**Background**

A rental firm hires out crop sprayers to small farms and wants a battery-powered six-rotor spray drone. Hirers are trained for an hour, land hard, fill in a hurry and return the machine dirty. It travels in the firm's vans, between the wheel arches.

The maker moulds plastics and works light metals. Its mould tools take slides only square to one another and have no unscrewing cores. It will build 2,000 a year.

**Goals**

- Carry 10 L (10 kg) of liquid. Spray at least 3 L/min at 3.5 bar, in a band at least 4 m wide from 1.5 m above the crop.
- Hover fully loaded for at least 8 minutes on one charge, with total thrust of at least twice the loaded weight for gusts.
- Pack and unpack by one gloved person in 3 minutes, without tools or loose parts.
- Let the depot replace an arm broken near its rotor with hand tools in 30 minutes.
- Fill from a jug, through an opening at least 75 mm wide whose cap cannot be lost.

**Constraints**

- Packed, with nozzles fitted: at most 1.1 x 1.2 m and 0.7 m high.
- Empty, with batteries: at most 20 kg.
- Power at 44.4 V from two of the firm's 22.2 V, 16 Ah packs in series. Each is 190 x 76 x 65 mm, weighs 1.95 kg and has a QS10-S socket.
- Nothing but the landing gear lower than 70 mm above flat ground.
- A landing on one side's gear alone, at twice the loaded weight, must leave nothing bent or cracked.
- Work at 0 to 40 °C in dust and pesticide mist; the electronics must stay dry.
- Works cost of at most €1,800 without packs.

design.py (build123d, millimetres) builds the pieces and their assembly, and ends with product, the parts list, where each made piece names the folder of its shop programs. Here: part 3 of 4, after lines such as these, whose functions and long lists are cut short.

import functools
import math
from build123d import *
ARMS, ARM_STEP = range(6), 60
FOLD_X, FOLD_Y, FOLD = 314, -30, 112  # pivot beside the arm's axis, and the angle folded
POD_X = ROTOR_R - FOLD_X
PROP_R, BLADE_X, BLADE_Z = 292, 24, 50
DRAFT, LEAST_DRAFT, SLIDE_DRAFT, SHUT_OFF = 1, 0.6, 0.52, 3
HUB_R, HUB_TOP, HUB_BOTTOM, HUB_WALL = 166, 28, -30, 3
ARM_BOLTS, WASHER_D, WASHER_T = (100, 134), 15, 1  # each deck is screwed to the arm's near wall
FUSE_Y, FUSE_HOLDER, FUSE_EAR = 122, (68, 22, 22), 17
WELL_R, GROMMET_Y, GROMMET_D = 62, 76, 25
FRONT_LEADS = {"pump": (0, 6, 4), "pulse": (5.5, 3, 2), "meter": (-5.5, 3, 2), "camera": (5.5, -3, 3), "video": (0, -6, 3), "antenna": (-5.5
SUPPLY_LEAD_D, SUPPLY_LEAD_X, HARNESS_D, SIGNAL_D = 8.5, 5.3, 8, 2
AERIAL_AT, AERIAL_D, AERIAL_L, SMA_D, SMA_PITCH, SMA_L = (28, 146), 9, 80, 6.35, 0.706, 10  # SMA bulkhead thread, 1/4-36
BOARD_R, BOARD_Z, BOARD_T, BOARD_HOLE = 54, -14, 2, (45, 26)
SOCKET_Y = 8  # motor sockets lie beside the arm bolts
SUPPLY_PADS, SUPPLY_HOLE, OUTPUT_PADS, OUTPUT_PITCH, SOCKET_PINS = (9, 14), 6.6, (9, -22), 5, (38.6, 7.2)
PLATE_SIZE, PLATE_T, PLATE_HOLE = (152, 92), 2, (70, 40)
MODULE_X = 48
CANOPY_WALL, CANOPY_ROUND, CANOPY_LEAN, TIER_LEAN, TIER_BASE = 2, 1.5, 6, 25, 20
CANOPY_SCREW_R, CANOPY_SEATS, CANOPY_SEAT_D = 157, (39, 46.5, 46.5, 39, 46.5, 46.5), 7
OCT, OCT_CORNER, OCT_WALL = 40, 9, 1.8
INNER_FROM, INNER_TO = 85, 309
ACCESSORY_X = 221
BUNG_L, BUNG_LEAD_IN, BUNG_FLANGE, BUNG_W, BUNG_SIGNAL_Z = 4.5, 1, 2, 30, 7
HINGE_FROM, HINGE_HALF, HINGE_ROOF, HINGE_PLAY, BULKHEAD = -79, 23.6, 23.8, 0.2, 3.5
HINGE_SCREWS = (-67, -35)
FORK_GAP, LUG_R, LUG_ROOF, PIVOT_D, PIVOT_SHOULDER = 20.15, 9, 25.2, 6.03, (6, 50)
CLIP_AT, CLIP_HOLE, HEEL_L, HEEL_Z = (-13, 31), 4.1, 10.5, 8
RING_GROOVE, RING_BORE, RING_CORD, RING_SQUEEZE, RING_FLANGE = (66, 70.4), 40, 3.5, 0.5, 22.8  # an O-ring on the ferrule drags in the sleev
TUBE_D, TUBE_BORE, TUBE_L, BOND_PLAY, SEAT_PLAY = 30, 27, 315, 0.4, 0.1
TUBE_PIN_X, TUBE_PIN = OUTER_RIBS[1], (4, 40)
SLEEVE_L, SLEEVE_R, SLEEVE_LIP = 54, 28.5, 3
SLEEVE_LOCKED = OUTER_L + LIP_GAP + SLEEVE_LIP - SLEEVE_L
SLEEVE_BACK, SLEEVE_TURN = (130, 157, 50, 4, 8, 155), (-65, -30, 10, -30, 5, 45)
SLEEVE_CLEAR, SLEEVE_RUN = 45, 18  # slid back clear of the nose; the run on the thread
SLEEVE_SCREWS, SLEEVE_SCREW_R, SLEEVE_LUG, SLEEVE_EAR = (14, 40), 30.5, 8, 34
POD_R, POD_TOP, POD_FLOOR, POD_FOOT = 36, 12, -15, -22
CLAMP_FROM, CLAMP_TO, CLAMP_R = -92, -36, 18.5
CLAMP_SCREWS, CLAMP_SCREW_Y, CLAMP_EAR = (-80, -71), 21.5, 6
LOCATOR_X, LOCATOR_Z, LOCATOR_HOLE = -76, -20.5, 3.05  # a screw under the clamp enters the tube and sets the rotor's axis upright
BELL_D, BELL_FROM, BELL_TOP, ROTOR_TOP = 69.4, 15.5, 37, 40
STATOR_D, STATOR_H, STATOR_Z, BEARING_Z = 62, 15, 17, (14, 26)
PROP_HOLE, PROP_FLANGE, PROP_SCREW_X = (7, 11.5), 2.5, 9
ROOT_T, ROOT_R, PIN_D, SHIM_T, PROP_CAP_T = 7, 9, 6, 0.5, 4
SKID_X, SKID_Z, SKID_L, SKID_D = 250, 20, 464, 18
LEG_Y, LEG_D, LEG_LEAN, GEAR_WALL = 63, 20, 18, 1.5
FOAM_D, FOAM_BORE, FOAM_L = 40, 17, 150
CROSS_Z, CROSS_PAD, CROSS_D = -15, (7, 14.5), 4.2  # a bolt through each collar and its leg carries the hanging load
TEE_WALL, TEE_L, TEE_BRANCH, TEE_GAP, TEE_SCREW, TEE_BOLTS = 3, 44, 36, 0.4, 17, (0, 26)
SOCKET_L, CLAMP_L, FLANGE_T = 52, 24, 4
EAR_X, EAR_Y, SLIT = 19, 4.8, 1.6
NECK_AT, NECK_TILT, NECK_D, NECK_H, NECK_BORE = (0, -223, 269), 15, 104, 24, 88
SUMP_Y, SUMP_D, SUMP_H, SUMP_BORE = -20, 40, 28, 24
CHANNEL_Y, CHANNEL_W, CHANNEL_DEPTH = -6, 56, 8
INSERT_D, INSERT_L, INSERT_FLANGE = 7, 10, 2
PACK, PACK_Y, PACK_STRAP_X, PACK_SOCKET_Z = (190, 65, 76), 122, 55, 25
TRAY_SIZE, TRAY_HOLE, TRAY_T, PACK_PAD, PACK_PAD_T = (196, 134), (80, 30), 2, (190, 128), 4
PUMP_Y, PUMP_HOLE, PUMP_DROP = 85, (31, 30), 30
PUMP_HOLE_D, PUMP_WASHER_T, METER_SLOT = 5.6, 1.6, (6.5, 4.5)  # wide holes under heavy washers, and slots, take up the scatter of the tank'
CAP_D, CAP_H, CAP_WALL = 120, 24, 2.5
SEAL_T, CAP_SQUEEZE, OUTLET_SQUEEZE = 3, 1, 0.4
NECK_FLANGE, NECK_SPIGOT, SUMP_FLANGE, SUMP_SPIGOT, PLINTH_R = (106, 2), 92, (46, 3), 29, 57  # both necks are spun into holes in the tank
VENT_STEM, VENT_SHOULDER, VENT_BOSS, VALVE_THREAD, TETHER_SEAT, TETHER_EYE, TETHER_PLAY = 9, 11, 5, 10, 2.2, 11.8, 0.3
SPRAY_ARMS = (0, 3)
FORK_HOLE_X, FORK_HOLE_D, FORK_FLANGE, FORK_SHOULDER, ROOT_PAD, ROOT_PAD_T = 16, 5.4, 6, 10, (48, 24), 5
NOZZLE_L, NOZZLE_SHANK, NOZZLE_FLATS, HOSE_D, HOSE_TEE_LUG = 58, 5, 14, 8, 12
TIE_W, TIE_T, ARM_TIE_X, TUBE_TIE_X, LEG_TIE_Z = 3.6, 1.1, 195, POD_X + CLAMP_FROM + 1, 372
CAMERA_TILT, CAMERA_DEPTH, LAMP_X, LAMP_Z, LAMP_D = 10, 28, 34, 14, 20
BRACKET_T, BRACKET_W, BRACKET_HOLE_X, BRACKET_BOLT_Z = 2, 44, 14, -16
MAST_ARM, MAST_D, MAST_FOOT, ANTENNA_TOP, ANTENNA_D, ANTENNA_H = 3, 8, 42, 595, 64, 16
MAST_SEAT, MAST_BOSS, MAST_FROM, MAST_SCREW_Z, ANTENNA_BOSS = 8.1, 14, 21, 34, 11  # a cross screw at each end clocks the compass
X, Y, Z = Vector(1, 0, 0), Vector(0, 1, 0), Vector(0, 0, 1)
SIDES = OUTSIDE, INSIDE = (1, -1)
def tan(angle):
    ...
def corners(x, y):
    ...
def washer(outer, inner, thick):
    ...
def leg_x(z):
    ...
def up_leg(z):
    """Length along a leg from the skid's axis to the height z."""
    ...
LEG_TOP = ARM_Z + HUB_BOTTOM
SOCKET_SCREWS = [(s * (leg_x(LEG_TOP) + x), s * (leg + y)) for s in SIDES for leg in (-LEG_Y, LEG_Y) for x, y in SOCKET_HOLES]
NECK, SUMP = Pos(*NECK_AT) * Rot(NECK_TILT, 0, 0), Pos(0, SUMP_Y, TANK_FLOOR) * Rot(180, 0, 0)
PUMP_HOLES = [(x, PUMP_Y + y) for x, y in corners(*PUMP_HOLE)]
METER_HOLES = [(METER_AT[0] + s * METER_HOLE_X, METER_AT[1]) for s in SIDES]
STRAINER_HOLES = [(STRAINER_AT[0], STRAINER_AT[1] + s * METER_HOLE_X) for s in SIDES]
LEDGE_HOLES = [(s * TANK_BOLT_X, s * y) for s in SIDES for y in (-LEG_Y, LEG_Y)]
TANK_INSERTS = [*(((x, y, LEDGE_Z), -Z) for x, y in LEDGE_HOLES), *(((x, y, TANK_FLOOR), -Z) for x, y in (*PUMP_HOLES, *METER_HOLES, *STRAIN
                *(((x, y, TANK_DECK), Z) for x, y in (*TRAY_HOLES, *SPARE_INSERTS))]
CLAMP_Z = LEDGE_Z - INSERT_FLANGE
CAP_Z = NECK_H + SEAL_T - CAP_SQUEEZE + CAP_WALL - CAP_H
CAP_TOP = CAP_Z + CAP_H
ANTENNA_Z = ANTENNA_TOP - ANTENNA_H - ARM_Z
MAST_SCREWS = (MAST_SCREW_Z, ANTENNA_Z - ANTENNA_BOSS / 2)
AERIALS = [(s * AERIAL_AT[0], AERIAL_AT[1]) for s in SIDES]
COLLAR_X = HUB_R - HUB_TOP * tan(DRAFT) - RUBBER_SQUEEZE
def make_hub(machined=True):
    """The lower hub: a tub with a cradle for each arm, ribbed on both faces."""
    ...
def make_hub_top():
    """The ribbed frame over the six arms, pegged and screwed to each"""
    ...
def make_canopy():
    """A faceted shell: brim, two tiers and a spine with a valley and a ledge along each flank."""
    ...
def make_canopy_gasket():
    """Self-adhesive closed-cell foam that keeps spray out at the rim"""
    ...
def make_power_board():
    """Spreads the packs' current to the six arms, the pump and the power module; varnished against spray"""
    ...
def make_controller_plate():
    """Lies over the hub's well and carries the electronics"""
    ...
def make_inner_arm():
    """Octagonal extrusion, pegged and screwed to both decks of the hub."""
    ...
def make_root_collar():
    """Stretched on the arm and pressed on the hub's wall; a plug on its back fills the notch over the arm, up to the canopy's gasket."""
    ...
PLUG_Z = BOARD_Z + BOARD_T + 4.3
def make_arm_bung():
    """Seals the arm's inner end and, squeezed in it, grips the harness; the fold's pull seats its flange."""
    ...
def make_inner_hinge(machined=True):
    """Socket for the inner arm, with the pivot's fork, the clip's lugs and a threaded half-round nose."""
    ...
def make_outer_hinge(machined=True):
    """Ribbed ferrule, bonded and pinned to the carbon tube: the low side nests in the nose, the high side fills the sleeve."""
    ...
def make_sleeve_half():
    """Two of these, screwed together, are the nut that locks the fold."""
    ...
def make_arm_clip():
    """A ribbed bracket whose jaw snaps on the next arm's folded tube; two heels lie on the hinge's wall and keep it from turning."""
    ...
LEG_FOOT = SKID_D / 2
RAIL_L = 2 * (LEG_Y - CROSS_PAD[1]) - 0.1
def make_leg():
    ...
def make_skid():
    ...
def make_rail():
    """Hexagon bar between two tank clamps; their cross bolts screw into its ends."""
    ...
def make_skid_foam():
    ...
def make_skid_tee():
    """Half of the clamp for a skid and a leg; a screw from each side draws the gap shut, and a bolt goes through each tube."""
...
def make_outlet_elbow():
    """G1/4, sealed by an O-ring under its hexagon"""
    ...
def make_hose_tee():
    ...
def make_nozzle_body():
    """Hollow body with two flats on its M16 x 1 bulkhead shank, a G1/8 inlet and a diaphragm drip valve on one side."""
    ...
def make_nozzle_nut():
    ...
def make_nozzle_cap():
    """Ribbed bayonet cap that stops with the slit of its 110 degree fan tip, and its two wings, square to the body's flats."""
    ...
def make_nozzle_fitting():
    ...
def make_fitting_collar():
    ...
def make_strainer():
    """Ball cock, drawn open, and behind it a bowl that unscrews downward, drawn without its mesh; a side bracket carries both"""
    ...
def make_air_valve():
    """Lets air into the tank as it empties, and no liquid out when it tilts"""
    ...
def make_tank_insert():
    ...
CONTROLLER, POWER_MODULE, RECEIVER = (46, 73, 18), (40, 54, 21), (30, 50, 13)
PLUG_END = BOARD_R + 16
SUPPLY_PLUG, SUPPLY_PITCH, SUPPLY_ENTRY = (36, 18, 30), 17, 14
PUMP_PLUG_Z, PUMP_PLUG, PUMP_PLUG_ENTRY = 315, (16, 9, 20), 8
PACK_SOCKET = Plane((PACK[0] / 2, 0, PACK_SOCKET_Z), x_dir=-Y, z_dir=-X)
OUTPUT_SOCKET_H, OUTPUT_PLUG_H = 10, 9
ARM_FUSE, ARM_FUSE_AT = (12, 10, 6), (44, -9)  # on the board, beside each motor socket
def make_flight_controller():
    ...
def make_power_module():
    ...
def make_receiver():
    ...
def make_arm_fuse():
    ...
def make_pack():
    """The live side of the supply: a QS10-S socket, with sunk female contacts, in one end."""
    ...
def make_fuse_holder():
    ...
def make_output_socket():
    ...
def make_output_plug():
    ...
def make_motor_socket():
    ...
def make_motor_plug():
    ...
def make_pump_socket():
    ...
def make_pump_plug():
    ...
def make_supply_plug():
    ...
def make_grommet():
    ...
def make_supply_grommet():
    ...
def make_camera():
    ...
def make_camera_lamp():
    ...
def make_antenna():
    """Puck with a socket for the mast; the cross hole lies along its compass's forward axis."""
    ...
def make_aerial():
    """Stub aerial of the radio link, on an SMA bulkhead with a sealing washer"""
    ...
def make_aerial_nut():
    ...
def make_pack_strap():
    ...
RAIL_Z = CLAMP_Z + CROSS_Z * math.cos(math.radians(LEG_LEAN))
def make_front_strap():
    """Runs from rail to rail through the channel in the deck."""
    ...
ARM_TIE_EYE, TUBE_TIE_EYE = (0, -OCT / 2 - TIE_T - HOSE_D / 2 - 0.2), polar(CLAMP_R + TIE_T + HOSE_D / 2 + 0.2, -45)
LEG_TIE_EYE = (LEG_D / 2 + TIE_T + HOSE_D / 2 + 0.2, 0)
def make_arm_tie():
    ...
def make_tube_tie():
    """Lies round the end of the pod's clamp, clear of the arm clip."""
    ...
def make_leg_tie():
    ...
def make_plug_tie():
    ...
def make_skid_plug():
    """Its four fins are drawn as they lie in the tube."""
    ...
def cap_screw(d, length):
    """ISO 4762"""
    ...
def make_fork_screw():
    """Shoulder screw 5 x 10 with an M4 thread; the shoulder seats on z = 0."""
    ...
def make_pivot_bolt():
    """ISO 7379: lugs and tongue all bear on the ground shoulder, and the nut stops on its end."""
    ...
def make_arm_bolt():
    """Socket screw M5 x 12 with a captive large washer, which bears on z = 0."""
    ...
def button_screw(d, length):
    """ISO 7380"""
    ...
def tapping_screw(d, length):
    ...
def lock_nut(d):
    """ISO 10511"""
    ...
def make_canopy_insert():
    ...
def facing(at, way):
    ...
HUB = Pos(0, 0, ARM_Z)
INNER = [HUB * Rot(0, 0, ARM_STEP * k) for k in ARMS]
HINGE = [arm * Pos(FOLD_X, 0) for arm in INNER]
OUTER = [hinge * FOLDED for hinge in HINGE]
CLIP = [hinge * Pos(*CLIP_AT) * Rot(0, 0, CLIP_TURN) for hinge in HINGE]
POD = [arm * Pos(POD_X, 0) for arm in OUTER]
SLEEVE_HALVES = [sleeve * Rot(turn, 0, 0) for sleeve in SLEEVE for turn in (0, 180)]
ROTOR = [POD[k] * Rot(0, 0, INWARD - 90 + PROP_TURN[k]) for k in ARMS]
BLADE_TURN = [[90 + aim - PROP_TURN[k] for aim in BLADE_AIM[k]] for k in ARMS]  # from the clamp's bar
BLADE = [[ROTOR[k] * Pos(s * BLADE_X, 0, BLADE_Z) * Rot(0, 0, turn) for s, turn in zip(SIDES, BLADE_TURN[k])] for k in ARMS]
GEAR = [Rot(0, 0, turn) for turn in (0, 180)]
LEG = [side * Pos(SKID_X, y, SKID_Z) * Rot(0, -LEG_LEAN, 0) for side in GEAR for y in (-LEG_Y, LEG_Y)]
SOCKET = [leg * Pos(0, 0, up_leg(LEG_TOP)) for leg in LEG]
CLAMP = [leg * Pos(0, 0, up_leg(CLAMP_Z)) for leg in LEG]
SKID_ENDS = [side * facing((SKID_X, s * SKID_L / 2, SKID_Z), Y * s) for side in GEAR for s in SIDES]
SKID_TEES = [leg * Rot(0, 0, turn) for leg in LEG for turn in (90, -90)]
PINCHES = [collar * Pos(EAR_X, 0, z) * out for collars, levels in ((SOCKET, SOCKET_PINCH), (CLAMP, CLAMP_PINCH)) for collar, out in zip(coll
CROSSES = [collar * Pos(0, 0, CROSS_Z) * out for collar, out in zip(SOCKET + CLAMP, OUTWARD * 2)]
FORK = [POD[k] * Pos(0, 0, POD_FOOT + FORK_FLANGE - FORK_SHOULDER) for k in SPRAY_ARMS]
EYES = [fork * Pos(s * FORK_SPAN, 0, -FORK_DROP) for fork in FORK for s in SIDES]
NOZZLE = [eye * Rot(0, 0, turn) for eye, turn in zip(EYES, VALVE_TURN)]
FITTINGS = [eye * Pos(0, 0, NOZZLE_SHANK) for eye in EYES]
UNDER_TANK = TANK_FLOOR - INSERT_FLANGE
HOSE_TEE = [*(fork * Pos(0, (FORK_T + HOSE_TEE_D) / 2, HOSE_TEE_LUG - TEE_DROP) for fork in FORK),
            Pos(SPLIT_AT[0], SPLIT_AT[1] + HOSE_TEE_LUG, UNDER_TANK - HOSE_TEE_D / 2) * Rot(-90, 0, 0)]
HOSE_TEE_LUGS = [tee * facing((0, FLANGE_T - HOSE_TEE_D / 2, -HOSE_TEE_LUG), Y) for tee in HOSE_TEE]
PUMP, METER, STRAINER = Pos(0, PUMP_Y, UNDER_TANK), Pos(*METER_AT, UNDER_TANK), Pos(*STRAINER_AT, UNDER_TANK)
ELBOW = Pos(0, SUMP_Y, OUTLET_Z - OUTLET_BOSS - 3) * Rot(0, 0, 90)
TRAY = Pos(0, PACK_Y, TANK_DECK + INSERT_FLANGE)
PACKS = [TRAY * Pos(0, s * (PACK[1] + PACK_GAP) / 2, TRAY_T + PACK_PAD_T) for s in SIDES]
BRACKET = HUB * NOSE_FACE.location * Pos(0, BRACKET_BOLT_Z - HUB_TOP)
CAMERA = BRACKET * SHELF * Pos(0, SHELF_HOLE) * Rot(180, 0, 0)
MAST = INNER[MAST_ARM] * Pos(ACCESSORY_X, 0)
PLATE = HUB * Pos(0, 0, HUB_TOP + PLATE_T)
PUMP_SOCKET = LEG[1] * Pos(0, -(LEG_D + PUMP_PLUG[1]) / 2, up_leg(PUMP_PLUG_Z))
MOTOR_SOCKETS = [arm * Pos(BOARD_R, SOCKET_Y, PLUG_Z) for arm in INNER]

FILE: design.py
OUTPUTS = [HUB * Pos(s * OUTPUT_PADS[0], OUTPUT_PADS[1], BOARD_Z + BOARD_T) * Rot(0, 0, 180) for s in (-1, 1)]  # pump, power module
PACK_PLUGS = [pack * PACK_SOCKET.location for pack in PACKS]
FUSE = HUB * Pos(0, FUSE_Y, HUB_BOTTOM) * Rot(180, 0, 0)
LEG_TIE = LEG[1] * Pos(0, 0, up_leg(LEG_TIE_Z)) * Rot(0, 0, 180) * Rot(0, 90, 0)
ARM_BOLT_AXES = [arm * Pos(x, 0) for arm in INNER for x in ARM_BOLTS]
DECK = OCT / 2 + HUB_WALL
LUG_TOP, CLIP_TOP = (LUG_ROOF - (abs(y) - 3) * tan(LEAST_DRAFT) for y in (FOLD_Y, CLIP_AT[1]))

PLACES = {
    "Hub": [HUB], "Hub top": [HUB], "Canopy": [HUB], "Canopy gasket": [HUB * Pos(0, 0, HUB_TOP)],
    "Canopy insert": [INNER[k] * Pos(CANOPY_SCREW_R, 0, CANOPY_SEATS[k] - CANOPY_WALL) for k in ARMS],
    "Canopy screw": [INNER[k] * Pos(CANOPY_SCREW_R, 0, CANOPY_SEATS[k]) for k in ARMS],
    "Arm fuse": [arm * Pos(*ARM_FUSE_AT, BOARD_Z + BOARD_T) for arm in INNER],
    "Power board": [HUB * Pos(0, 0, BOARD_Z)], "Board screw": [HUB * Pos(x, y, BOARD_Z + BOARD_T) for x, y in corners(*BOARD_HOLE)],
    "Motor socket": MOTOR_SOCKETS, "Motor plug": MOTOR_SOCKETS, "Output socket": OUTPUTS, "Output plug": OUTPUTS,
    "Fuse holder": [FUSE], "Fuse screw": [FUSE * Pos(0, s * FUSE_EAR, FLANGE_T) for s in SIDES],
    "Grommet": [HUB * Pos(0, -GROMMET_Y, -DECK)], "Supply grommet": [HUB * Pos(0, GROMMET_Y, -DECK)],
    "Aerial": [HUB * Pos(x, y, -DECK) for x, y in AERIALS], "Aerial nut": [HUB * Pos(x, y, -OCT / 2) for x, y in AERIALS],
    "Controller plate": [PLATE * Pos(0, 0, -PLATE_T)], "Plate screw": [PLATE * Pos(x, y) for x, y in corners(*PLATE_HOLE)],
    "Flight controller": [PLATE], "Power module": [PLATE * Pos(MODULE_X, 0)], "Receiver": [PLATE * Pos(-MODULE_X, 0)],
    "Inner arm": INNER, "Root collar": [arm * Pos(COLLAR_X, 0) for arm in INNER], "Arm bung": [arm * Pos(INNER_FROM, 0) for arm in INNER],
    "Arm bolt": [axis * facing(way * DECK, way) for way in (-Z, Z) for axis in ARM_BOLT_AXES],
    "Inner hinge": HINGE,
    "Hinge screw": [hinge * facing(X * x + way * out, way) for hinge in HINGE for x in HINGE_SCREWS for way, out in ((Y, HINGE_HALF), (-Y, HINGE_HALF), (Z, HINGE_ROOF - 0.02))],
    "Blanking screw": [INNER[k] * facing((ACCESSORY_X, s * OCT / 2, 0), Y * s) for k in ARMS if k != MAST_ARM for s in SIDES],
    "Arm clip": CLIP,
    "Clip bolt": [hinge * Pos(*CLIP_AT, CLIP_TOP) for hinge in HINGE], "Clip nut": [hinge * facing((*CLIP_AT, -CLIP_TOP), -Z) for hinge in HINGE],
    "Pivot bolt": [hinge * Pos(0, FOLD_Y, LUG_TOP) for hinge in HINGE], "Pivot nut": [hinge * facing((0, FOLD_Y, LUG_TOP - PIVOT_SHOULDER[1]), -Z) for hinge in HINGE],
    "Outer hinge": OUTER, "Outer tube": [arm * Pos(BULKHEAD, 0) * Rot(0, 90, 0) for arm in OUTER],
    "Tube pin": [arm * facing((TUBE_PIN_X, -TUBE_PIN[1] / 2 - 0.5, 0), Y) for arm in OUTER], "Sleeve ring": [arm * facing((sum(RING_GROOVE) / 2, 0, 0), X) for arm in OUTER],
    "Locating screw": [pod * facing((LOCATOR_X, 0, LOCATOR_Z), -Z) for pod in POD],
    "Sleeve half": SLEEVE_HALVES, "Sleeve screw": [half * facing((x, 3, SLEEVE_SCREW_R), Y) for half in SLEEVE_HALVES for x in SLEEVE_SCREWS],
    "Motor pod": POD, "Pod clamp": POD, "Pod screw": [pod * Pos(x, y, CLAMP_EAR) for pod in POD for x, y in CLAMP_HOLES],
    "Speed controller": [pod * Pos(0, 0, ESC_Z) for pod in POD], "Navigation lamp": POD, "Motor stator": POD, "Motor rotor": ROTOR,
    "Bearing inner ring": [rotor * Pos(0, 0, z) for rotor in ROTOR for z in BEARING_Z], "Bearing outer ring": [pod * Pos(0, 0, z) for pod in POD for z in BEARING_Z],
    "Prop hub": ROTOR, "Prop cap": [rotor * Pos(0, 0, PROP_CAP_Z) for rotor in ROTOR],
    "Prop screw": [rotor * Pos(x, y, ROTOR_TOP + PROP_FLANGE) for rotor in ROTOR for x, y in corners(*PROP_HOLE)],
    "Prop cap screw": [rotor * Pos(s * PROP_SCREW_X, 0, PROP_CAP_Z + PROP_CAP_T + 1) for rotor in ROTOR for s in SIDES],
    "Blade shim": [rotor * Pos(s * BLADE_X, 0, z) for rotor in ROTOR for z in (BAR_TOP, PROP_CAP_Z - SHIM_T) for s in SIDES],
    "Blade CCW": [place for pair in BLADE[0::2] for place in pair], "Blade CW": [place for pair in BLADE[1::2] for place in pair],
    "Leg": [leg * Pos(0, 0, LEG_FOOT) for leg in LEG], "Leg socket": SOCKET, "Tank clamp": CLAMP,
    "Socket screw": [facing((x, y, LEG_TOP - FLANGE_T), -Z) for x, y in SOCKET_SCREWS],
    "Pinch bolt": [pinch * Pos(0, 0, EAR_Y) for pinch in PINCHES], "Pinch nut": [pinch * facing((0, 0, -EAR_Y), -Z) for pinch in PINCHES],
    "Cross bolt": [cross * Pos(0, 0, CROSS_PAD[1]) for cross in CROSSES], "Cross nut": [cross * facing((0, 0, -CROSS_PAD[1]), -Z) for cross in CROSSES[:4]],
    "Skid": [leg * Pos(0, LEG_Y - SKID_L / 2) * Rot(-90, 0, 0) for leg in LEG[::2]], "Rail": [side * facing((leg_x(RAIL_Z), -RAIL_L / 2, RAIL_Z), Y) * Rot(0, 0, 30) for side in GEAR],
    "Skid foam": [end * Pos(0, 0, -FOAM_L) for end in SKID_ENDS], "Skid plug": SKID_ENDS, "Skid tee": SKID_TEES,
    "Tee screw": [half * facing((TEE_SCREW, 5, TEE_SCREW), Y) for half in SKID_TEES],
    "Tee bolt": [leg * facing((CROSS_PAD[1], 0, z), X) for leg in LEG for z in TEE_BOLTS], "Tee nut": [leg * facing((-CROSS_PAD[1], 0, z), -X) for leg in LEG for z in TEE_BOLTS],
    "Tank": [Pos()], "Filler neck": [NECK], "Sump neck": [SUMP], "Tank insert": [facing(at, way) for at, way in TANK_INSERTS],
    "Tank washer": [facing((x, y, CLAMP_Z - FLANGE_T), -Z) for x, y in LEDGE_HOLES],
    "Tank bolt": [*(facing((x, y, CLAMP_Z - FLANGE_T - TAB_WASHER_T), -Z) for x, y in LEDGE_HOLES), HOSE_TEE_LUGS[2]],
    "Pump washer": [facing((x, y, UNDER_TANK - PUMP_FOOT), -Z) for x, y in PUMP_HOLES],
    "Pump screw": [facing((x, y, UNDER_TANK - PUMP_FOOT - under), -Z) for holes, under in ((PUMP_HOLES, PUMP_WASHER_T), (METER_HOLES + STRAINER_HOLES, 0)) for x, y in holes],
    "Filler cap": [NECK * Pos(0, 0, CAP_Z)], "Cap seal": [NECK * Pos(0, 0, NECK_H - CAP_SQUEEZE)], "Tether": [NECK * Pos(0, 0, NECK_FLANGE[1])],
    "Vent": [NECK * Pos(0, 0, CAP_TOP + VENT_LIFT)], "Air valve": [NECK * Pos(0, 0, CAP_TOP - CAP_WALL - VENT_BOSS)],
    "Strainer": [STRAINER], "Outlet seal": [Pos(0, SUMP_Y, OUTLET_Z)], "Outlet cap": [Pos(0, SUMP_Y, OUTLET_Z)], "Outlet elbow": [ELBOW],

    "Pump": [PUMP], "Pump rotor": [PUMP], "Flow meter": [METER], "Hose tee": HOSE_TEE, "Hose tee screw": HOSE_TEE_LUGS[:2],
    "Pack tray": [TRAY], "Tray screw": [TRAY * Pos(x, y, TRAY_T) for x, y in corners(*TRAY_HOLE)], "Pack pad": [TRAY * Pos(0, 0, TRAY_T)], "Pack": PACKS,
    "Pack divider": [PACKS[1] * Pos(0, PACK[1] / 2, PACK[2] / 2) * Rot(-90, 0, 0)], "Pack strap": [TRAY * Pos(s * PACK_STRAP_X, 0) for s in SIDES], "Front strap": [Pos(0, CHANNEL_Y)],
    "Supply plug": PACK_PLUGS, "Pump socket": [PUMP_SOCKET], "Pump plug": [PUMP_SOCKET], "Leg tie": [LEG_TIE], "Plug tie": [LEG[1] * Pos(0, 0, up_leg(PUMP_PLUG_Z) + 12)],
    "Nozzle fork": FORK, "Fork pad": FORK, "Fork screw": [POD[k] * facing((s * FORK_HOLE_X, 0, POD_FOOT), -Z) for k in SPRAY_ARMS for s in SIDES],
    "Nozzle body": NOZZLE, "Nozzle cap": NOZZLE, "Nozzle nut": EYES, "Nozzle fitting": FITTINGS, "Fitting collar": FITTINGS,
    "Arm tie": [INNER[k] * Pos(ARM_TIE_X, 0) for k in SPRAY_ARMS], "Tube tie": [OUTER[k] * Pos(TUBE_TIE_X, 0) for k in SPRAY_ARMS],
    "Camera bracket": [BRACKET], "Camera": [CAMERA], "Camera lamp": [CAMERA * facing((s * LAMP_X, 3 - CAMERA_DEPTH / 2, LAMP_Z), -Y) for s in SIDES],
    "Bracket bolt": [BRACKET * Pos(s * BRACKET_HOLE_X, 0, BRACKET_T) for s in SIDES], "Bracket nut": [BRACKET * facing((s * BRACKET_HOLE_X, 0, -HUB_WALL), -Z) for s in SIDES],
    "Camera screw": [CAMERA * facing((s * BRACKET_HOLE_X, 0, -BRACKET_T), -Z) for s in SIDES],
    "Mast foot": [MAST], "Foot screw": [MAST * facing((0, s * (OCT / 2 + FOOT_WALL), 0), Y * s) for s in SIDES],
    "Mast": [MAST * Pos(0, 0, MAST_FROM)], "Antenna": [MAST * Pos(0, 0, ANTENNA_Z)], "Mast screw": [MAST * facing((0, MAST_BOSS / 2, z), Y) for z in MAST_SCREWS],
}


def copies(name, piece):
    return [place * piece for place in PLACES[name]]


def names(name, k=None, groups=len(ARMS)):
    """All copies of a piece, or the k-th of so many equal groups of them."""
    every = [f"{name}-{i + 1}" for i in range(len(PLACES[name]))]
    size = len(every) // groups
    return every if k is None else every[k * size:(k + 1) * size]


def spot(place, at=(0, 0, 0)):
    return [round(v, 3) for v in (place * Pos(*at)).position]


def heading(place, way):
    return [round(v, 5) for v in (place * Pos(Vector(*way).normalized())).position - place.position]


def put(name, way=Z, travel=30, k=None, groups=len(ARMS), also=()):
    """Steps that bring in a piece's copies along one of its own axes; those that come the same way share a step."""
    steps = {}
    for copy in names(name, k, groups):
        number = int(copy.rpartition("-")[2])
        source = tuple(heading(PLACES[name][number - 1], way))
        steps.setdefault(source, []).extend([copy, *(c for other in also for c in names(other, number - 1, len(PLACES[name])))])
    return [{"put": batch, "from": list(source), "travel": travel} for source, batch in steps.items()]


def tied(name):
    return [{"put": [copy], "in_place": "tied"} for copy in names(name)]


def pairs(first, second, how):
    return [[a, b, how] for a, b in zip(names(first), names(second) * len(PLACES[first]))]


def cable(d, finish, *legs):
    """Each leg is a body, a place, and points with their directions in that place's coordinates."""
    return {"d": d, "finish": finish, "through": [[body, spot(place, at), heading(place, way)] for body, place, *points in legs for at, way in points]}


def made(folder, material, finish, **more):
    return {"folder": folder, "material": material, "finish": finish, **more}


def bought(name, material, finish, grams, **more):
    return {"bought": name, "material": material, "finish": finish, "grams": grams, **more}


def thread(male, d, pitch, start, way, length):
    return {"male": male, "d": d, "pitch": pitch, "from": list(Vector(*start)), "to": list(Vector(*start) + way * length)}


if __name__ == "__main__":
    assembly = Compound(children=[
        *copies("Hub", make_hub()),  # Hub
        *copies("Hub top", make_hub_top()),  # Hub top
        *copies("Canopy", make_canopy()),  # Canopy
        *copies("Canopy gasket", make_canopy_gasket()),  # Canopy gasket
        *copies("Canopy insert", make_canopy_insert()),  # Canopy insert
        *copies("Canopy screw", button_screw(3, 6)),  # Canopy screw
        *copies("Power board", make_power_board()),  # Power board
        *copies("Arm fuse", make_arm_fuse()),  # Arm fuse
        *copies("Board screw", tapping_screw(2.9, 9.5)),  # Board screw
        *copies("Motor socket", make_motor_socket()),  # Motor socket
        *copies("Motor plug", make_motor_plug()),  # Motor plug
        *copies("Output socket", make_output_socket()),  # Output socket
        *copies("Output plug", make_output_plug()),  # Output plug
        *copies("Fuse holder", make_fuse_holder()),  # Fuse holder
        *copies("Fuse screw", tapping_screw(4.2, 16)),  # Fuse screw
        *copies("Grommet", make_grommet()),  # Grommet
        *copies("Supply grommet", make_supply_grommet()),  # Supply grommet
        *copies("Aerial", make_aerial()),  # Aerial
        *copies("Aerial nut", make_aerial_nut()),  # Aerial nut
        *copies("Controller plate", make_controller_plate()),  # Controller plate
        *copies("Plate screw", tapping_screw(2.9, 9.5)),  # Plate screw
        *copies("Flight controller", make_flight_controller()),  # Flight controller
        *copies("Power module", make_power_module()),  # Power module
        *copies("Receiver", make_receiver()),  # Receiver
        *copies("Inner arm", make_inner_arm()),  # Inner arm
        *copies("Root collar", make_root_collar()),  # Root collar
        *copies("Arm bung", make_arm_bung()),  # Arm bung
        *copies("Arm bolt", make_arm_bolt()),  # Arm bolt
        *copies("Inner hinge", make_inner_hinge()),  # Inner hinge
        *copies("Hinge screw", button_screw(4, 10)),  # Hinge screw
        *copies("Blanking screw", button_screw(3, 6)),  # Blanking screw
        *copies("Arm clip", make_arm_clip()),  # Arm clip
        *copies("Clip bolt", cap_screw(4, 60)),  # Clip bolt
        *copies("Clip nut", lock_nut(4)),  # Clip nut
        *copies("Pivot bolt", make_pivot_bolt()),  # Pivot bolt
        *copies("Pivot nut", lock_nut(5)),  # Pivot nut
        *copies("Outer hinge", make_outer_hinge()),  # Outer hinge
        *copies("Outer tube", make_outer_tube()),  # Outer tube
        *copies("Tube pin", make_tube_pin()),  # Tube pin
        *copies("Sleeve ring", make_sleeve_ring()),  # Sleeve ring
        *copies("Sleeve half", make_sleeve_half()),  # Sleeve half
        *copies("Sleeve screw", tapping_screw(2.9, 9.5)),  # Sleeve screw
        *copies("Motor pod", make_motor_pod()),  # Motor pod
        *copies("Pod clamp", make_pod_clamp()),  # Pod clamp
        *copies("Pod screw", cap_screw(3, 12)),  # Pod screw
        *copies("Locating screw", button_screw(3, 8)),  # Locating screw
        *copies("Speed controller", make_speed_controller()),  # Speed controller
        *copies("Navigation lamp", make_navigation_lamp()),  # Navigation lamp
        *copies("Motor stator", make_motor_stator()),  # Motor stator
        *copies("Motor rotor", make_motor_rotor()),  # Motor rotor
        *copies("Bearing inner ring", make_bearing_inner()),  # Bearing inner ring
        *copies("Bearing outer ring", make_bearing_outer()),  # Bearing outer ring
        *copies("Prop hub", make_prop_hub()),  # Prop hub
        *copies("Prop cap", make_prop_cap()),  # Prop cap
        *copies("Prop screw", button_screw(3, 8)),  # Prop screw
        *copies("Prop cap screw", button_screw(3, 12)),  # Prop cap screw
        *copies("Blade shim", make_blade_shim()),  # Blade shim
        *copies("Blade CCW", make_blade_ccw()),  # Blade CCW
        *copies("Blade CW", make_blade_cw()),  # Blade CW
        *copies("Leg", make_leg()),  # Leg
        *copies("Leg socket", make_leg_socket()),  # Leg socket
        *copies("Tank clamp", make_tank_clamp()),  # Tank clamp
        *copies("Socket screw", tapping_screw(4.2, 16)),  # Socket screw
        *copies("Pinch bolt", cap_screw(3, 16)),  # Pinch bolt
        *copies("Pinch nut", lock_nut(3)),  # Pinch nut
        *copies("Cross bolt", cap_screw(4, 35)),  # Cross bolt
        *copies("Cross nut", lock_nut(4)),  # Cross nut
        *copies("Skid", make_skid()),  # Skid
        *copies("Rail", make_rail()),  # Rail
        *copies("Skid foam", make_skid_foam()),  # Skid foam
        *copies("Skid plug", make_skid_plug()),  # Skid plug
        *copies("Skid tee", make_skid_tee()),  # Skid tee
        *copies("Tee screw", tapping_screw(2.9, 13)),  # Tee screw
        *copies("Tee bolt", button_screw(4, 35)),  # Tee bolt
        *copies("Tee nut", lock_nut(4)),  # Tee nut
        *copies("Tank", make_tank()),  # Tank
        *copies("Filler neck", make_filler_neck()),  # Filler neck
        *copies("Sump neck", make_sump_neck()),  # Sump neck
        *copies("Tank insert", make_tank_insert()),  # Tank insert
        *copies("Tank washer", washer(12, 4.3, TAB_WASHER_T)),  # Tank washer
        *copies("Tank bolt", cap_screw(4, 12)),  # Tank bolt
        *copies("Pump washer", washer(12, 4.3, PUMP_WASHER_T)),  # Pump washer
        *copies("Pump screw", cap_screw(4, 10)),  # Pump screw
        *copies("Filler cap", make_filler_cap()),  # Filler cap
        *copies("Cap seal", make_cap_seal()),  # Cap seal
        *copies("Tether", make_tether()),  # Tether
        *copies("Vent", make_vent()),  # Vent
        *copies("Air valve", make_air_valve()),  # Air valve
        *copies("Strainer", make_strainer()),  # Strainer
        *copies("Outlet seal", make_outlet_seal()),  # Outlet seal
        *copies("Outlet cap", make_outlet_cap()),  # Outlet cap
        *copies("Outlet elbow", make_outlet_elbow()),  # Outlet elbow
        *copies("Pump", make_pump()),  # Pump
        *copies("Pump rotor", make_pump_rotor()),  # Pump rotor
        *copies("Flow meter", make_flow_meter()),  # Flow meter
        *copies("Hose tee", make_hose_tee()),  # Hose tee
        *copies("Hose tee screw", tapping_screw(4.2, 16)),  # Hose tee screw
        *copies("Pack tray", make_pack_tray()),  # Pack tray
        *copies("Tray screw", button_screw(4, 8)),  # Tray screw
        *copies("Pack pad", make_pack_pad()),  # Pack pad
        *copies("Pack", make_pack()),  # Pack
        *copies("Pack divider", make_pack_divider()),  # Pack divider
        *copies("Pack strap", make_pack_strap()),  # Pack strap
        *copies("Front strap", make_front_strap()),  # Front strap
        *copies("Pump socket", make_pump_socket()),  # Pump socket
        *copies("Pump plug", make_pump_plug()),  # Pump plug
        *copies("Supply plug", make_supply_plug()),  # Supply plug
        *copies("Plug tie", make_plug_tie()),  # Plug tie
        *copies("Leg tie", make_leg_tie()),  # Leg tie
        *copies("Nozzle fork", make_nozzle_fork()),  # Nozzle fork
        *copies("Fork pad", make_fork_pad()),  # Fork pad
        *copies("Fork screw", make_fork_screw()),  # Fork screw
        *copies("Nozzle body", make_nozzle_body()),  # Nozzle body
        *copies("Nozzle cap", make_nozzle_cap()),  # Nozzle cap
        *copies("Nozzle nut", make_nozzle_nut()),  # Nozzle nut
        *copies("Nozzle fitting", make_nozzle_fitting()),  # Nozzle fitting
        *copies("Fitting collar", make_fitting_collar()),  # Fitting collar
        *copies("Arm tie", make_arm_tie()),  # Arm tie
        *copies("Tube tie", make_tube_tie()),  # Tube tie
        *copies("Camera bracket", make_camera_bracket()),  # Camera bracket
        *copies("Camera", make_camera()),  # Camera
        *copies("Camera lamp", make_camera_lamp()),  # Camera lamp
        *copies("Bracket bolt", button_screw(3, 10)),  # Bracket bolt
        *copies("Bracket nut", lock_nut(3)),  # Bracket nut
        *copies("Camera screw", button_screw(3, 6)),  # Camera screw
        *copies("Mast foot", make_mast_foot()),  # Mast foot
        *copies("Foot screw", button_screw(3, 8)),  # Foot screw
        *copies("Mast", make_mast()),  # Mast
        *copies("Antenna", make_antenna()),  # Antenna
        *copies("Mast screw", button_screw(3, 10)),  # Mast screw
    ])

    NYLON, ALLOY, BLACK, ANODISED = "PA6-GF30", "aluminium 6063-T6", "#232326 plastic", "#2a2b30 anodised"
    UNIT = "brushless propulsion unit X6, 6215 motor 180 KV, 80 A 12S speed controller, for 30 mm tube"
    PROP = "folding propeller 23 x 8.8 inch with hub"
    PUMP_UNIT, NOZZLE_UNIT = "diaphragm pump with brushless motor, 5 L/min, 3.5 bar, 48 V 60 W, IP67", "spray nozzle with drip valve and 110 degree fan tip, G1/8"
    FITTING, CAMERA_UNIT = "push-in fitting G1/8, 8 mm tube, straight, 10 bar", "FPV camera with two LED lamps, 12 V 6 W"
    WORLD, HOSE, RED, DARK = Pos(), "clear", "red rubber", "black rubber"
    ARM, LOCK, SPIN = ([f"{name} {k + 1}" for k in ARMS] for name in ("arm", "sleeve", "rotor"))
    FOLDS, SWINGS = [f"fold {k + 1}" for k in ARMS], [[f"blade {k + 1}{side}" for side in "ab"] for k in ARMS]
    BLADES = [names(("Blade CCW", "Blade CW")[k % 2], k // 2, 3) for k in ARMS]
    BLADE_OPEN = [[-BLADE_TURN[k][0], 180 - BLADE_TURN[k][1]] for k in ARMS]
    SLEEVE_ROOM = POD_X + CLAMP_FROM - SLEEVE_LOCKED - SLEEVE_L
    SLEEVES_CLEAR = {f"{LOCK[k]}.slide": SLEEVE_CLEAR - SLEEVE_BACK[k] for k in ARMS if SLEEVE_BACK[k] < SLEEVE_CLEAR}
    HALF_OPEN, ALL_OPEN = ({**SLEEVES_CLEAR, **{fold: angle for fold in FOLDS}} for angle in (FOLD / 2, FOLD))
    JAWS = [(k, s, f"{side} jaw {k + 1}") for k in ARMS for s, side in zip(SIDES, ("upper", "lower"))]
    FASTENERS = {  # stainless; screws that go into metal without a lock nut have a locking patch
        "ISO7380 M3x6": ["Canopy screw", "Camera screw", "Blanking screw"], "ISO7380 M3x8": ["Prop screw", "Foot screw", "Locating screw"], "ISO7380 M3x10": ["Bracket bolt", "Mast screw"],
        "ISO7380 M3x12": ["Prop cap screw"], "ISO7380 M4x8": ["Tray screw"], "ISO7380 M4x10": ["Hinge screw"], "ISO4762 M3x12": ["Pod screw"], "ISO4762 M3x16": ["Pinch bolt"],
        "ISO4762 M4x10": ["Pump screw"], "ISO4762 M4x12": ["Tank bolt"], "ISO4762 M4x35": ["Cross bolt"], "ISO4762 M4x60": ["Clip bolt"], "ISO7380 M4x35": ["Tee bolt"],
        "ISO10511 M3": ["Pinch nut", "Bracket nut"], "ISO10511 M4": ["Clip nut", "Cross nut", "Tee nut"], "ISO10511 M5": ["Pivot nut"],
        "TAPPING 2.9x9.5": ["Board screw", "Plate screw", "Sleeve screw"], "TAPPING 2.9x13": ["Tee screw"], "TAPPING 4.2x16": ["Socket screw", "Fuse screw", "Hose tee screw"]}

    def spray_parts(k):
        parts = ("Nozzle fork", "Fork pad", "Fork screw", "Nozzle body", "Nozzle cap", "Nozzle nut", "Nozzle fitting", "Fitting collar", "Tube tie", "Hose tee screw")
        return [c for i, arm in enumerate(SPRAY_ARMS) if arm == k for c in (f"Hose tee-{i + 1}", *(c for part in parts for c in names(part, i, 2)))]

    def sleeves(back, turn):
        return {f"{LOCK[k]}.{part}": value for k in ARMS for part, value in (("slide", back - SLEEVE_BACK[k]), ("turn", turn - SLEEVE_TURN[k]))}

    def hoses(i):
        k, s = SPRAY_ARMS[i], SIDES[i]
        supply = cable(HOSE_D, HOSE, ("frame", HOSE_TEE[2], ((s * 9, 0, 0), X * s), ((s * 50, 0, 0), X * s)),
                       ("frame", WORLD, ((s * 115, -85, 142), (s * 0.5, 1, 0)), ((s * 171, 18, 212), (s * 0.1, 0.2, 1)), ((s * 160, 8, 350), (-s * 0.2, 0, 1)), ((s * 148, 0, 405), Z)),
                       ("frame", INNER[k], ((ARM_TIE_X, *ARM_TIE_EYE), X), ((250, -9, -32), (1, -0.3, -0.1))),
                       (ARM[k], OUTER[k], ((45, -16, -34), (0.9, 1, 0)), ((135, 35, -20), (1, 0.1, 0.1)), ((205, 35, -18), (1, -0.1, 0)), ((TUBE_TIE_X, *TUBE_TIE_EYE), X)),
                       (ARM[k], POD[k], ((-58, 24, -31), (1, 0.15, -0.8)), ((-14, 22, -85), (0.5, -0.1, -1))),
                       (ARM[k], HOSE_TEE[i], ((0, 0, HOSE_TEE_L + 4), -Z), ((0, 0, 9), -Z)))
        branches = [cable(HOSE_D, HOSE, (ARM[k], HOSE_TEE[i], ((end * 9, 0, 0), X * end), ((end * 30, 0, 0), X * end), ((end * 110, -11, -6), (end, -0.2, 0))),
                          (ARM[k], FITTINGS[2 * i + j], ((0, 0, FITTING_H + 3), -Z), ((0, 0, 3), -Z))) for j, end in enumerate(SIDES)]
        return [supply, *branches]

    def harness(k):
        """Gripped in the bung, and led over the fold on the pivot's side and past the ferrule's pin."""
        end, low = POD_X - ESC_SIZE[0] / 2, PLUG_Z + 1
        power = cable(HARNESS_D, DARK, ("frame", INNER[k], ((PLUG_END, SOCKET_Y, PLUG_Z), X), ((INNER_FROM - 3, SOCKET_Y, low), X), ((INNER_FROM + 8, SOCKET_Y, low), X),
                                        ((160, -8, -5), X), ((225, 8, -5), X), ((FOLD_X - 8, -6, -4), X)),
                      (ARM[k], OUTER[k], ((6, -6, -5), X), ((TUBE_PIN_X, -3, -7), X), ((120, 6, -4), X), ((200, -6, -4), X), ((end - 20, 0, -4), X), ((end, 0, -6), X)))
        front = 1 if k in (0, 1, 2) else -1
        x = (18, 10, -10, -18, -10, 10)[k]
        signal = cable(SIGNAL_D, "white plastic", ("frame", PLATE, ((x, front * CONTROLLER[1] / 2, 8), Y * front), ((x, front * 53, -6), -Z)),
                       ("frame", INNER[k], ((INNER_FROM - 6, SOCKET_Y, BUNG_SIGNAL_Z), X), ((INNER_FROM + 8, SOCKET_Y, BUNG_SIGNAL_Z), X), ((FOLD_X - 8, -6, 5), X)),
                       (ARM[k], OUTER[k], ((6, -6, 5), X), ((end - 20, 0, 5), X), ((end, 6, -7), X)))
        return [power, signal]

    def pole(place, s, out=True):
        """Where a lead leaves or enters a supply plug; 1 is plus."""
        return "frame", place, ((s * SUPPLY_PITCH / 2, 0, -SUPPLY_PLUG[2]), -Z if out else Z)

    def to_board(s):
        x = -s * SUPPLY_LEAD_X
        return ((x, GROMMET_Y, -28), Z), ((x, GROMMET_Y, -16), Z), ((-s * 7, 45, 15), -Y), ((-s * SUPPLY_PADS[0], SUPPLY_PADS[1], BOARD_Z + BOARD_T), -Z)

    def down_front(lead):
        x, y, _ = FRONT_LEADS[lead]
        return ((x, y - GROMMET_Y, -12), -Z), ((x, y - GROMMET_Y, -30), -Z)

    def to_socket(lead, x, y):
        """From the front grommet through the tie on the right rear leg into the pump's socket."""
        eye = [((along, LEG_TIE_EYE[0] + y, -x), X) for along in (-4, 8)]
        return (("frame", HUB, *down_front(lead), ((62 + x, -28 - y, -58 + x), (1, 1, 0))), ("frame", LEG_TIE, *eye), ("frame", PUMP_SOCKET, ((2 * x, -y, PUMP_PLUG[2]), -Z)))

    def from_plug(x, y):
        """From the pump's plug down between the tank and the rail."""
        return ("frame", PUMP_SOCKET, ((2 * x, -y, -PUMP_PLUG[2]), -Z)), ("frame", WORLD, ((172 + x, 38 - y, 245), (0.15, -0.1, -1)), ((166 + x, 36 - y, 195), (-0.6, 0, -1)))

    FUSE_ENDS = [(s * FUSE_HOLDER[0] / 2, 0, FUSE_HOLDER[2] / 2) for s in SIDES]
    OUTPUT_END = ((0, 0, OUTPUT_SOCKET_H + OUTPUT_PLUG_H), Z)
    PUMP_LEAD, PULSE_LEAD, METER_LEAD = (0, -1.8), (-1.2, 1.8), (1.2, 1.8)  # where each lies in the bundle
    supply_leads = [
        cable(SUPPLY_LEAD_D, RED, pole(PACK_PLUGS[1], 1), ("frame", WORLD, ((157, 88, 342), (0, 0.35, 1)), ((112, 108, 402), (-1, 0.2, 0.8))), ("frame", FUSE, (FUSE_ENDS[0], -X))),
        cable(SUPPLY_LEAD_D, RED, ("frame", FUSE, (FUSE_ENDS[1], -X)), ("frame", HUB, ((-66, 100, -54), (0, -1, -0.6)), ((-36, GROMMET_Y, -64), X), *to_board(1))),
        cable(SUPPLY_LEAD_D, RED, pole(PACK_PLUGS[1], -1), ("frame", TRAY, ((PACK[0] / 2 + SUPPLY_PLUG[2] + 28, 0, 22), Y)), pole(PACK_PLUGS[0], 1, False)),
        cable(SUPPLY_LEAD_D, DARK, pole(PACK_PLUGS[0], -1), ("frame", WORLD, ((156, 160, 341), (0, -0.25, 1)), ((116, 134, 378), (-1, -0.7, 0.1)), ((42, 84, 392), (-1, -0.45, 0.5))),
              ("frame", HUB, *to_board(-1))),
    ]
    other_leads = [
        cable(4, DARK, ("frame", OUTPUTS[0], OUTPUT_END), ("frame", HUB, ((-4, -45, 21), -Y)), *to_socket("pump", *PUMP_LEAD)),
        cable(2, "white plastic", ("frame", PLATE, ((3, -CONTROLLER[1] / 2, 13), -Y), ((5, -62, -6), -Z)), *to_socket("pulse", *PULSE_LEAD)),
        cable(2, DARK, ("frame", PLATE, ((-3, -CONTROLLER[1] / 2, 13), -Y), ((-5, -62, -6), -Z)), *to_socket("meter", *METER_LEAD)),
        cable(4, RED, *from_plug(*PUMP_LEAD), ("frame", PUMP, ((118, -20, 6), (-0.7, 1, -0.5)), ((60, 24, -14), (-1, 0, -0.3)), ((23, 24, -PUMP_DROP), -X))),
        cable(2, "white plastic", *from_plug(*PULSE_LEAD), ("frame", PUMP, ((113, -22, 6), (-0.7, 1, -0.5)), ((60, 18, -14), (-1, 0, -0.3)), ((23, 18, -PUMP_DROP), -X))),
        cable(2, DARK, *from_plug(*METER_LEAD), ("frame", METER, ((60, 14, 6), (-1, -1, -0.7)), ((14, 0, -20), -X))),
        cable(3, DARK, ("frame", PLATE, ((MODULE_X, -POWER_MODULE[1] / 2, 10), -Y), ((24, -52, 6), (-1, -0.5, -0.5)), ((8, -64, -12), -Z)),
              ("frame", HUB, *down_front("camera"), ((18, -115, -40), (0.3, -1, 0)), ((29, -156, -34), -Y)), ("frame", CAMERA, ((29, 11, -14), Z), ((29, 10, 0), Z))),
        cable(3, DARK, ("frame", CAMERA, ((-29, 10, 0), -Z), ((-29, 11, -14), -Z)),
              ("frame", HUB, ((-29, -156, -34), Y), ((-14, -115, -40), (0.3, 1, 0)), *((at, -way) for at, way in down_front("video")[::-1])),
              ("frame", PLATE, ((-1, -67, -12), Z), ((-24, -56, 8), (-1, 0.4, 0.3)), ((-MODULE_X, -RECEIVER[1] / 2, 7), Y))),
        cable(3, DARK, ("frame", PLATE, ((-14, -CONTROLLER[1] / 2, 14), -Y), ((-8, -64, -8), -Z)), ("frame", HUB, *down_front("antenna"), ((-120, -30, -44), (-1, 0.3, 0))),
              ("frame", MAST, ((-19, 27, -16), (0.3, 0, 1)), ((-18, 22, 22), (0.1, -0.6, 1)), ((-9, 0, 58), (0.2, 0, 1)), ((0, 18, ANTENNA_Z), Z))),
        cable(3, RED, ("frame", OUTPUTS[1], OUTPUT_END), ("frame", HUB, ((11, -40, 17), -Y), ((16, -54, 28), Z)), ("frame", PLATE, ((MODULE_X - 10, -POWER_MODULE[1] / 2, 6), Y))),
        cable(3, DARK, ("frame", PLATE, ((MODULE_X, POWER_MODULE[1] / 2, 13), Y), ((32, 50, 13), -X), ((16, CONTROLLER[1] / 2, 13), -Y))),
        cable(2, DARK, ("frame", PLATE, ((-MODULE_X, RECEIVER[1] / 2, 7), Y), ((-32, 48, 11), X), ((-16, CONTROLLER[1] / 2, 13), -Y))),
        *(cable(1.8, DARK, ("frame", PLATE, ((s * 8 - MODULE_X, RECEIVER[1] / 2, 5), Y), ((s * 4 - 22, 54 + s, 1), (1, 0.2, -1))),
                ("frame", HUB, ((s * 12 - 4, 68, 15), (s * 0.5, 1, -0.2)), ((x * 0.8, y - 26, 10), Y), ((x, y, SMA_L - DECK), -Z))) for s, (x, y) in zip(SIDES, AERIALS)),
    ]
    tank_hoses = [
        cable(12, HOSE, ("frame", ELBOW, ((-8, 0, -ELBOW_DROP), -X), ((-36, 0, -ELBOW_DROP), -X)), ("frame", WORLD, ((0, -90, 95), (0, -1, 0.1)), ((-52, -142, 106), (-1, 0, 0.15))),
              ("frame", STRAINER, ((STRAINER_X, -STRAINER_L - 4, -STRAINER_DROP), Y), ((STRAINER_X, 15 - STRAINER_L, -STRAINER_DROP), Y))),
        cable(12, HOSE, ("frame", STRAINER, ((STRAINER_X, STRAINER_L - 15, -STRAINER_DROP), Y), ((STRAINER_X, STRAINER_L + 4, -STRAINER_DROP), Y)),
              ("frame", PUMP, ((-60, PUMP_PORT_Y, -PUMP_DROP), X), ((-PUMP_PORT_X, PUMP_PORT_Y, -PUMP_DROP), X))),
        cable(HOSE_D, HOSE, ("frame", PUMP, ((PUMP_PORT_X, PUMP_PORT_Y, -PUMP_DROP), X), ((78, -18, -30), Y), ((110, 10, -26), X), ((135, -20, -20), -Y)),
              ("frame", METER, ((0, METER_L + 4, -METER_DROP), -Y), ((0, METER_L - 13, -METER_DROP), -Y))),
        cable(HOSE_D, HOSE, ("frame", METER, ((0, 13 - METER_L, -METER_DROP), -Y), ((0, -METER_L - 2, -METER_DROP), -Y)), ("frame", HOSE_TEE[2], ((0, 0, HOSE_TEE_L + 2), -Z), ((0, 0, 9), -Z))),
    ]

    product = {
        "name": "Six-rotor 10 L spraying drone",
        "yearly": 2000,
        "pieces": {
            "Hub": made("hub", NYLON, BLACK), "Hub top": made("hub_top", NYLON, BLACK), "Canopy": made("canopy", "ASA", "#0a50e6 plastic"),
            "Canopy gasket": made("canopy_gasket", "foam", DARK),
            "Power board": made("power_board", "FR4", "green plastic"),
            "Controller plate": made("controller_plate", "aluminium 5052-H32", ANODISED),
            "Inner arm": made("inner_arm", ALLOY, ANODISED), "Root collar": made("root_collar", "rubber EPDM", DARK), "Arm bung": made("arm_bung", "rubber EPDM", DARK),
            "Inner hinge": made("inner_hinge", NYLON, BLACK), "Outer hinge": made("outer_hinge", NYLON, BLACK),
            "Sleeve half": made("sleeve_half", NYLON, "#38393c plastic"), "Arm clip": made("arm_clip", NYLON, BLACK),
            "Leg": made("leg", ALLOY, ANODISED), "Skid": made("skid", ALLOY, ANODISED), "Rail": made("rail", ALLOY, ANODISED), "Skid foam": made("skid_foam", "foam", "#2c2c2e rubber"),
            "Leg socket": made("leg_socket", NYLON, BLACK), "Tank clamp": made("tank_clamp", NYLON, BLACK), "Skid tee": made("skid_tee", NYLON, BLACK),
            "Tank": made("tank", "HDPE", "#eeeee6 plastic"), "Filler neck": made("filler_neck", "HDPE", "#eeeee6 plastic"),
            "Sump neck": made("sump_neck", "HDPE", "#eeeee6 plastic"), "Filler cap": made("filler_cap", "PP", "#2a2a2c plastic"),
            "Vent": made("vent", "PP", "#2a2a2c plastic"), "Tether": made("tether", "PP", "#2a2a2c plastic", flexible=True),
            "Cap seal": made("cap_seal", "foam", DARK), "Outlet seal": made("outlet_seal", "rubber EPDM", DARK),
            "Outlet cap": made("outlet_cap", "PP", "white plastic"),
            "Pack tray": made("pack_tray", "aluminium 5052-H32", ANODISED), "Pack pad": made("pack_pad", "rubber EPDM", DARK), "Pack divider": made("pack_divider", "foam", DARK),
            "Nozzle fork": made("nozzle_fork", NYLON, BLACK), "Fork pad": made("fork_pad", "silicone", DARK),
            "Camera bracket": made("camera_bracket", "aluminium 5052-H32", ANODISED), "Mast foot": made("mast_foot", ALLOY, ANODISED),
            "Mast": made("mast", ALLOY, ANODISED),
            "Outer tube": bought("roll-wrapped carbon fibre tube 30 x 27 x 315, cut and drilled", "carbon fibre", "#26282e plastic", 66),
            "Tube pin": bought("slotted spring pin ISO 8752 4 x 40, stainless", "stainless steel", "blackened steel", 2.5),
            "Sleeve ring": bought(f"O-ring {RING_BORE} x {RING_CORD}, EPDM 50 Shore A", "rubber EPDM", DARK, 1.5),
            # The propulsion unit and the propeller are bought whole
            "Motor pod": bought(UNIT, "aluminium", ANODISED, 150, threads=[*(thread(False, 3, 0.5, (x, y, -0.5), -Z, 7.5) for x, y in CLAMP_HOLES),
                                                                           thread(False, 3, 0.5, (LOCATOR_X, 0, LOCATOR_Z), Z, -LOCATOR_Z - TUBE_D / 2),
                                                                           *(thread(False, 4, 0.7, (s * FORK_HOLE_X, 0, POD_FOOT), Z, 9) for s in SIDES)]),
            "Pod clamp": bought("clamp cap of the X6 propulsion unit, for 30 mm tube", "aluminium", ANODISED, 25),
            "Speed controller": bought(UNIT, "epoxy", BLACK, 110), "Navigation lamp": bought(UNIT, "PC", "#d8c060 plastic", 4),
            "Motor stator": bought(UNIT, "steel", "copper", 190),
            "Motor rotor": bought(UNIT, "aluminium", ANODISED, 115, threads=[thread(False, 3, 0.5, (x, y, ROTOR_TOP), -Z, 6.5) for x, y in corners(*PROP_HOLE)]),
            "Bearing inner ring": bought(UNIT, "steel", "steel", 3), "Bearing outer ring": bought(UNIT, "steel", "steel", 7),
            "Prop hub": bought("hub of the " + PROP, "aluminium", ANODISED, 16, threads=[thread(False, 3, 0.5, (s * PROP_SCREW_X, 0, PROP_CAP_Z), -Z, 9) for s in SIDES]),
            "Prop cap": bought("cap of the " + PROP, "aluminium", ANODISED, 9), "Blade shim": bought("PTFE washer 6 x 16 x 0.5", "PTFE", BLACK, 0.2),
            "Blade CCW": bought("folding propeller blade 23 x 8.8 inch, anticlockwise", "carbon-filled nylon", "#55565a plastic", 33),
            "Blade CW": bought("folding propeller blade 23 x 8.8 inch, clockwise", "carbon-filled nylon", "#55565a plastic", 33),
            "Pump": bought(PUMP_UNIT, "nylon", BLACK, 318), "Pump rotor": bought(PUMP_UNIT, "aluminium", ANODISED, 70),
            "Flow meter": bought("turbine flow meter 0.3 to 6 L/min, Hall output, 5 V", "acetal", "white plastic", 35),
            "Outlet elbow": bought("push-in elbow G1/4, 12 mm tube, 10 bar", "PBT", BLACK, 27, threads=[thread(True, G14_D, G14_PITCH, (0, 0, 0), Z, 7)]),
            "Hose tee": bought("push-in tee, 8 mm tube, with fixing lug, 10 bar", "acetal", BLACK, 14),
            "Nozzle body": bought(NOZZLE_UNIT, "acetal", BLACK, 30, threads=[thread(False, G18_D, G18_PITCH, (0, 0, NOZZLE_SHANK), -Z, 9), thread(True, 16, 1, (0, 0, NOZZLE_SHANK), -Z, 8)]),
            "Nozzle nut": bought("bulkhead nut M16 x 1, 19 across flats", "brass", "nickel", 3.5, threads=[thread(False, 16, 1, (0, 0, 0), Z, NOZZLE_SHANK - 1)]),
            "Nozzle cap": bought(NOZZLE_UNIT, "acetal", "#10a878 plastic", 6),
            "Nozzle fitting": bought(FITTING, "brass", "nickel", 16, threads=[thread(True, G18_D, G18_PITCH, (0, 0, 0), -Z, 6)]),
            "Fitting collar": bought(FITTING, "acetal", "#2050c8 plastic", 0.4),
            "Strainer": bought("ball cock with a 50 mesh strainer behind it and a side bracket, for 12 mm tube", "PP", BLACK, 60),

            "Air valve": bought("duckbill check valve M5 with sealing collar, opens inward at 3 mbar", "PP", BLACK, 1, threads=[thread(True, 5, 0.8, (0, 0, 0), Z, VALVE_THREAD)]),
            "Tank insert": bought("knurled blind mould-in insert M4 with flange", "brass", "brass", 3.5, threads=[thread(False, 4, 0.7, (0, 0, INSERT_FLANGE), -Z, INSERT_L - 1)]),
            "Flight controller": bought("agricultural flight controller with gyros, accelerometers and barometer, 5 V 5 W", "aluminium", ANODISED, 87),
            "Power module": bought("power module 12S, 5 V 3 A and 12 V 2 A out", "aluminium", ANODISED, 45),
            "Receiver": bought("radio and video link receiver 2.4 GHz, 5 V 2 W", "ABS", BLACK, 30),
            "Pack": bought("lithium polymer pack 6S 22.2 V 16 Ah 15C, 30C peak, with QS10-S anti-spark socket, protection and thermistor", "lithium polymer", "#1c1c1e plastic", 1950),
            "Arm fuse": bought("surface-mount fuse 60 A, 75 V DC, opens within 1 s at 330 A", "epoxy", "white plastic", 2),
            "Motor socket": bought("XT60PW board socket, 60 A", "nylon", "yellow plastic", 4), "Motor plug": bought("XT60 plug, 60 A", "nylon", "yellow plastic", 4),
            "Output socket": bought("XT30UPB board socket, 30 A", "nylon", "yellow plastic", 1), "Output plug": bought("XT30 plug, 30 A", "nylon", "yellow plastic", 1),
            "Fuse holder": bought("covered holder with bolt-down MIDI fuse, 58 V 200 A", "nylon", BLACK, 45),
            "Supply plug": bought("QS10 plug with shrouded pins, 200 A, 400 A for 10 s", "nylon", BLACK, 32),
            "Pump socket": bought("sealed cable socket, 2 power and 4 signal poles, 15 A, IP67", "nylon", BLACK, 6),
            "Pump plug": bought("sealed cable plug, 2 power and 4 signal poles, 15 A, IP67", "nylon", "yellow plastic", 6),
            **{name: bought("membrane grommet for a 25 mm hole, 3 mm panel, IP65", "rubber", DARK, 3, flexible=True) for name in ("Grommet", "Supply grommet")},
            "Aerial": bought("stub aerial 2.4 GHz, SMA bulkhead, IP67", "TPE", BLACK, 9, threads=[thread(True, SMA_D, SMA_PITCH, (0, 0, 0), Z, SMA_L)]),
            "Aerial nut": bought("SMA bulkhead nut 1/4-36, 8 across flats", "brass", "brass", 0.5, threads=[thread(False, SMA_D, SMA_PITCH, (0, 0, 0), Z, 2.5)]),
            "Camera": bought(CAMERA_UNIT, "aluminium", ANODISED, 70, threads=[thread(False, 3, 0.5, (s * BRACKET_HOLE_X, 0, 0), Z, 7) for s in SIDES]),
            "Camera lamp": bought(CAMERA_UNIT, "PC", "#e4e0a8 plastic", 1),
            "Antenna": bought("GNSS antenna with compass, socket for an 8 mm mast, 5 V 0.5 W", "ABS", "white plastic", 45),
            "Pack strap": bought("hook-and-loop strap 22 x 500", "fabric", "black fabric", 12, flexible=True), "Front strap": bought("hook-and-loop strap 22 x 600", "fabric", "black fabric", 14, flexible=True),
            **{name: bought("cable tie 3.6 x 200, nylon, 180 N", "nylon", BLACK, 1, flexible=True) for name in ("Arm tie", "Tube tie", "Leg tie", "Plug tie")},  # drawn without their heads
            "Arm bolt": bought("socket cap screw M5 x 12 with captive 15 mm washer and locking patch", "stainless steel", "stainless steel", 4.5,
                               threads=[thread(True, 5, 0.8, (0, 0, 0), -Z, 12 - WASHER_T)]),
            "Pivot bolt": bought("shoulder screw ISO 7379 6 x 50, M5", "stainless steel", "stainless steel", 15, threads=[thread(True, 5, 0.8, (0, 0, -PIVOT_SHOULDER[1]), -Z, 9.5)]),
            "Tank washer": bought("thick washer DIN7349 M4, 12 x 1.6", "stainless steel", "stainless steel", 1.2),
            "Pump washer": bought("heavy washer DIN7349 M4, 12 x 1.6", "stainless steel", "stainless steel", 1.2),
            "Fork screw": bought("shoulder screw 5 x 10, M4", "stainless steel", "stainless steel", 4, threads=[thread(True, 4, 0.7, (0, 0, -2), -Z, 6)]),
            "Skid plug": bought("tube end plug for 18 x 1.5 tube", "polyethylene", BLACK, 1.3), "Canopy insert": {"bought": "INSERT M3x4"},
            **{name: {"bought": size, "finish": "stainless steel"} for size, uses in FASTENERS.items() for name in uses},
        },
        "bodies": {
            "frame": ["Hub-1"],
            **{ARM[k]: [c for part in ("Outer hinge", "Outer tube", "Tube pin", "Sleeve ring", "Motor pod", "Pod clamp", "Pod screw", "Locating screw",
                                        "Speed controller", "Navigation lamp", "Motor stator", "Bearing outer ring")
                        for c in names(part, k)] + spray_parts(k) for k in ARMS},
            **{LOCK[k]: names("Sleeve half", k) + names("Sleeve screw", k) for k in ARMS},
            **{SPIN[k]: [c for part in ("Motor rotor", "Bearing inner ring", "Prop hub", "Prop cap", "Prop screw", "Prop cap screw", "Blade shim") for c in names(part, k)] for k in ARMS},
            **{name: [copy] for k in ARMS for name, copy in zip(SWINGS[k], BLADES[k])},
            "pump rotor": ["Pump rotor-1"], "filler cap": ["Filler cap-1", "Vent-1", "Air valve-1", "Cap seal-1"],
        },
        "joins": [
            *pairs("Tank insert", "Tank", "press"),
            *pairs("Filler neck", "Tank", "weld"), *pairs("Sump neck", "Tank", "weld"),
            *pairs("Canopy insert", "Hub top", "press"),
            *pairs("Root collar", "Inner arm", "press"), *pairs("Arm bung", "Inner arm", "press"), *([f"{part}-{i + 1}", f"Skid-{i // 2 + 1}", "press"] for part in ("Skid foam", "Skid plug") for i in range(4)),
            *pairs("Outer tube", "Outer hinge", "glue"), *pairs("Tube pin", "Outer hinge", "press"), *pairs("Pod clamp", "Outer tube", "clamp"), *pairs("Motor pod", "Outer tube", "clamp"),
            *pairs("Motor stator", "Motor pod", "press"), *pairs("Speed controller", "Motor pod", "glue"), *pairs("Navigation lamp", "Motor pod", "glue"),
            *([ring, f"Motor rotor-{k + 1}", "press"] for k in ARMS for ring in names("Bearing inner ring", k)),
            *pairs("Arm fuse", "Power board", "solder"), *pairs("Motor socket", "Power board", "solder"), *pairs("Output socket", "Power board", "solder"),
            *pairs("Motor plug", "Motor socket", "press"), *pairs("Output plug", "Output socket", "press"),
            *pairs("Supply plug", "Pack", "press"), *pairs("Pump plug", "Pump socket", "press"),
            # The modules stand on adhesive damping pads, which are not drawn
            *(join for module in ("Flight controller", "Power module", "Receiver") for join in pairs(module, "Controller plate", "glue")),
            *pairs("Canopy gasket", "Hub", "glue"), *pairs("Pack pad", "Pack tray", "glue"), ["Pack divider-1", "Pack-2", "glue"],
            *pairs("Leg socket", "Leg", "clamp"), *pairs("Tank clamp", "Leg", "clamp"),
            *([half, tube, "clamp"] for i in range(4) for half in names("Skid tee", i, 4) for tube in (f"Leg-{i + 1}", f"Skid-{i // 2 + 1}")),
            *([strap, held, "tie"] for strap in names("Pack strap") for held in (*names("Pack"), "Pack tray-1")), *pairs("Rail", "Front strap", "tie"),
            ["Leg tie-1", "Leg-2", "tie"], ["Plug tie-1", "Leg-2", "tie"], ["Plug tie-1", "Pump socket-1", "tie"],
            *([f"{tie}-{i + 1}", f"{on}-{k + 1}", "tie"] for i, k in enumerate(SPRAY_ARMS) for tie, on in (("Arm tie", "Inner arm"), ("Tube tie", "Motor pod"))),
        ],
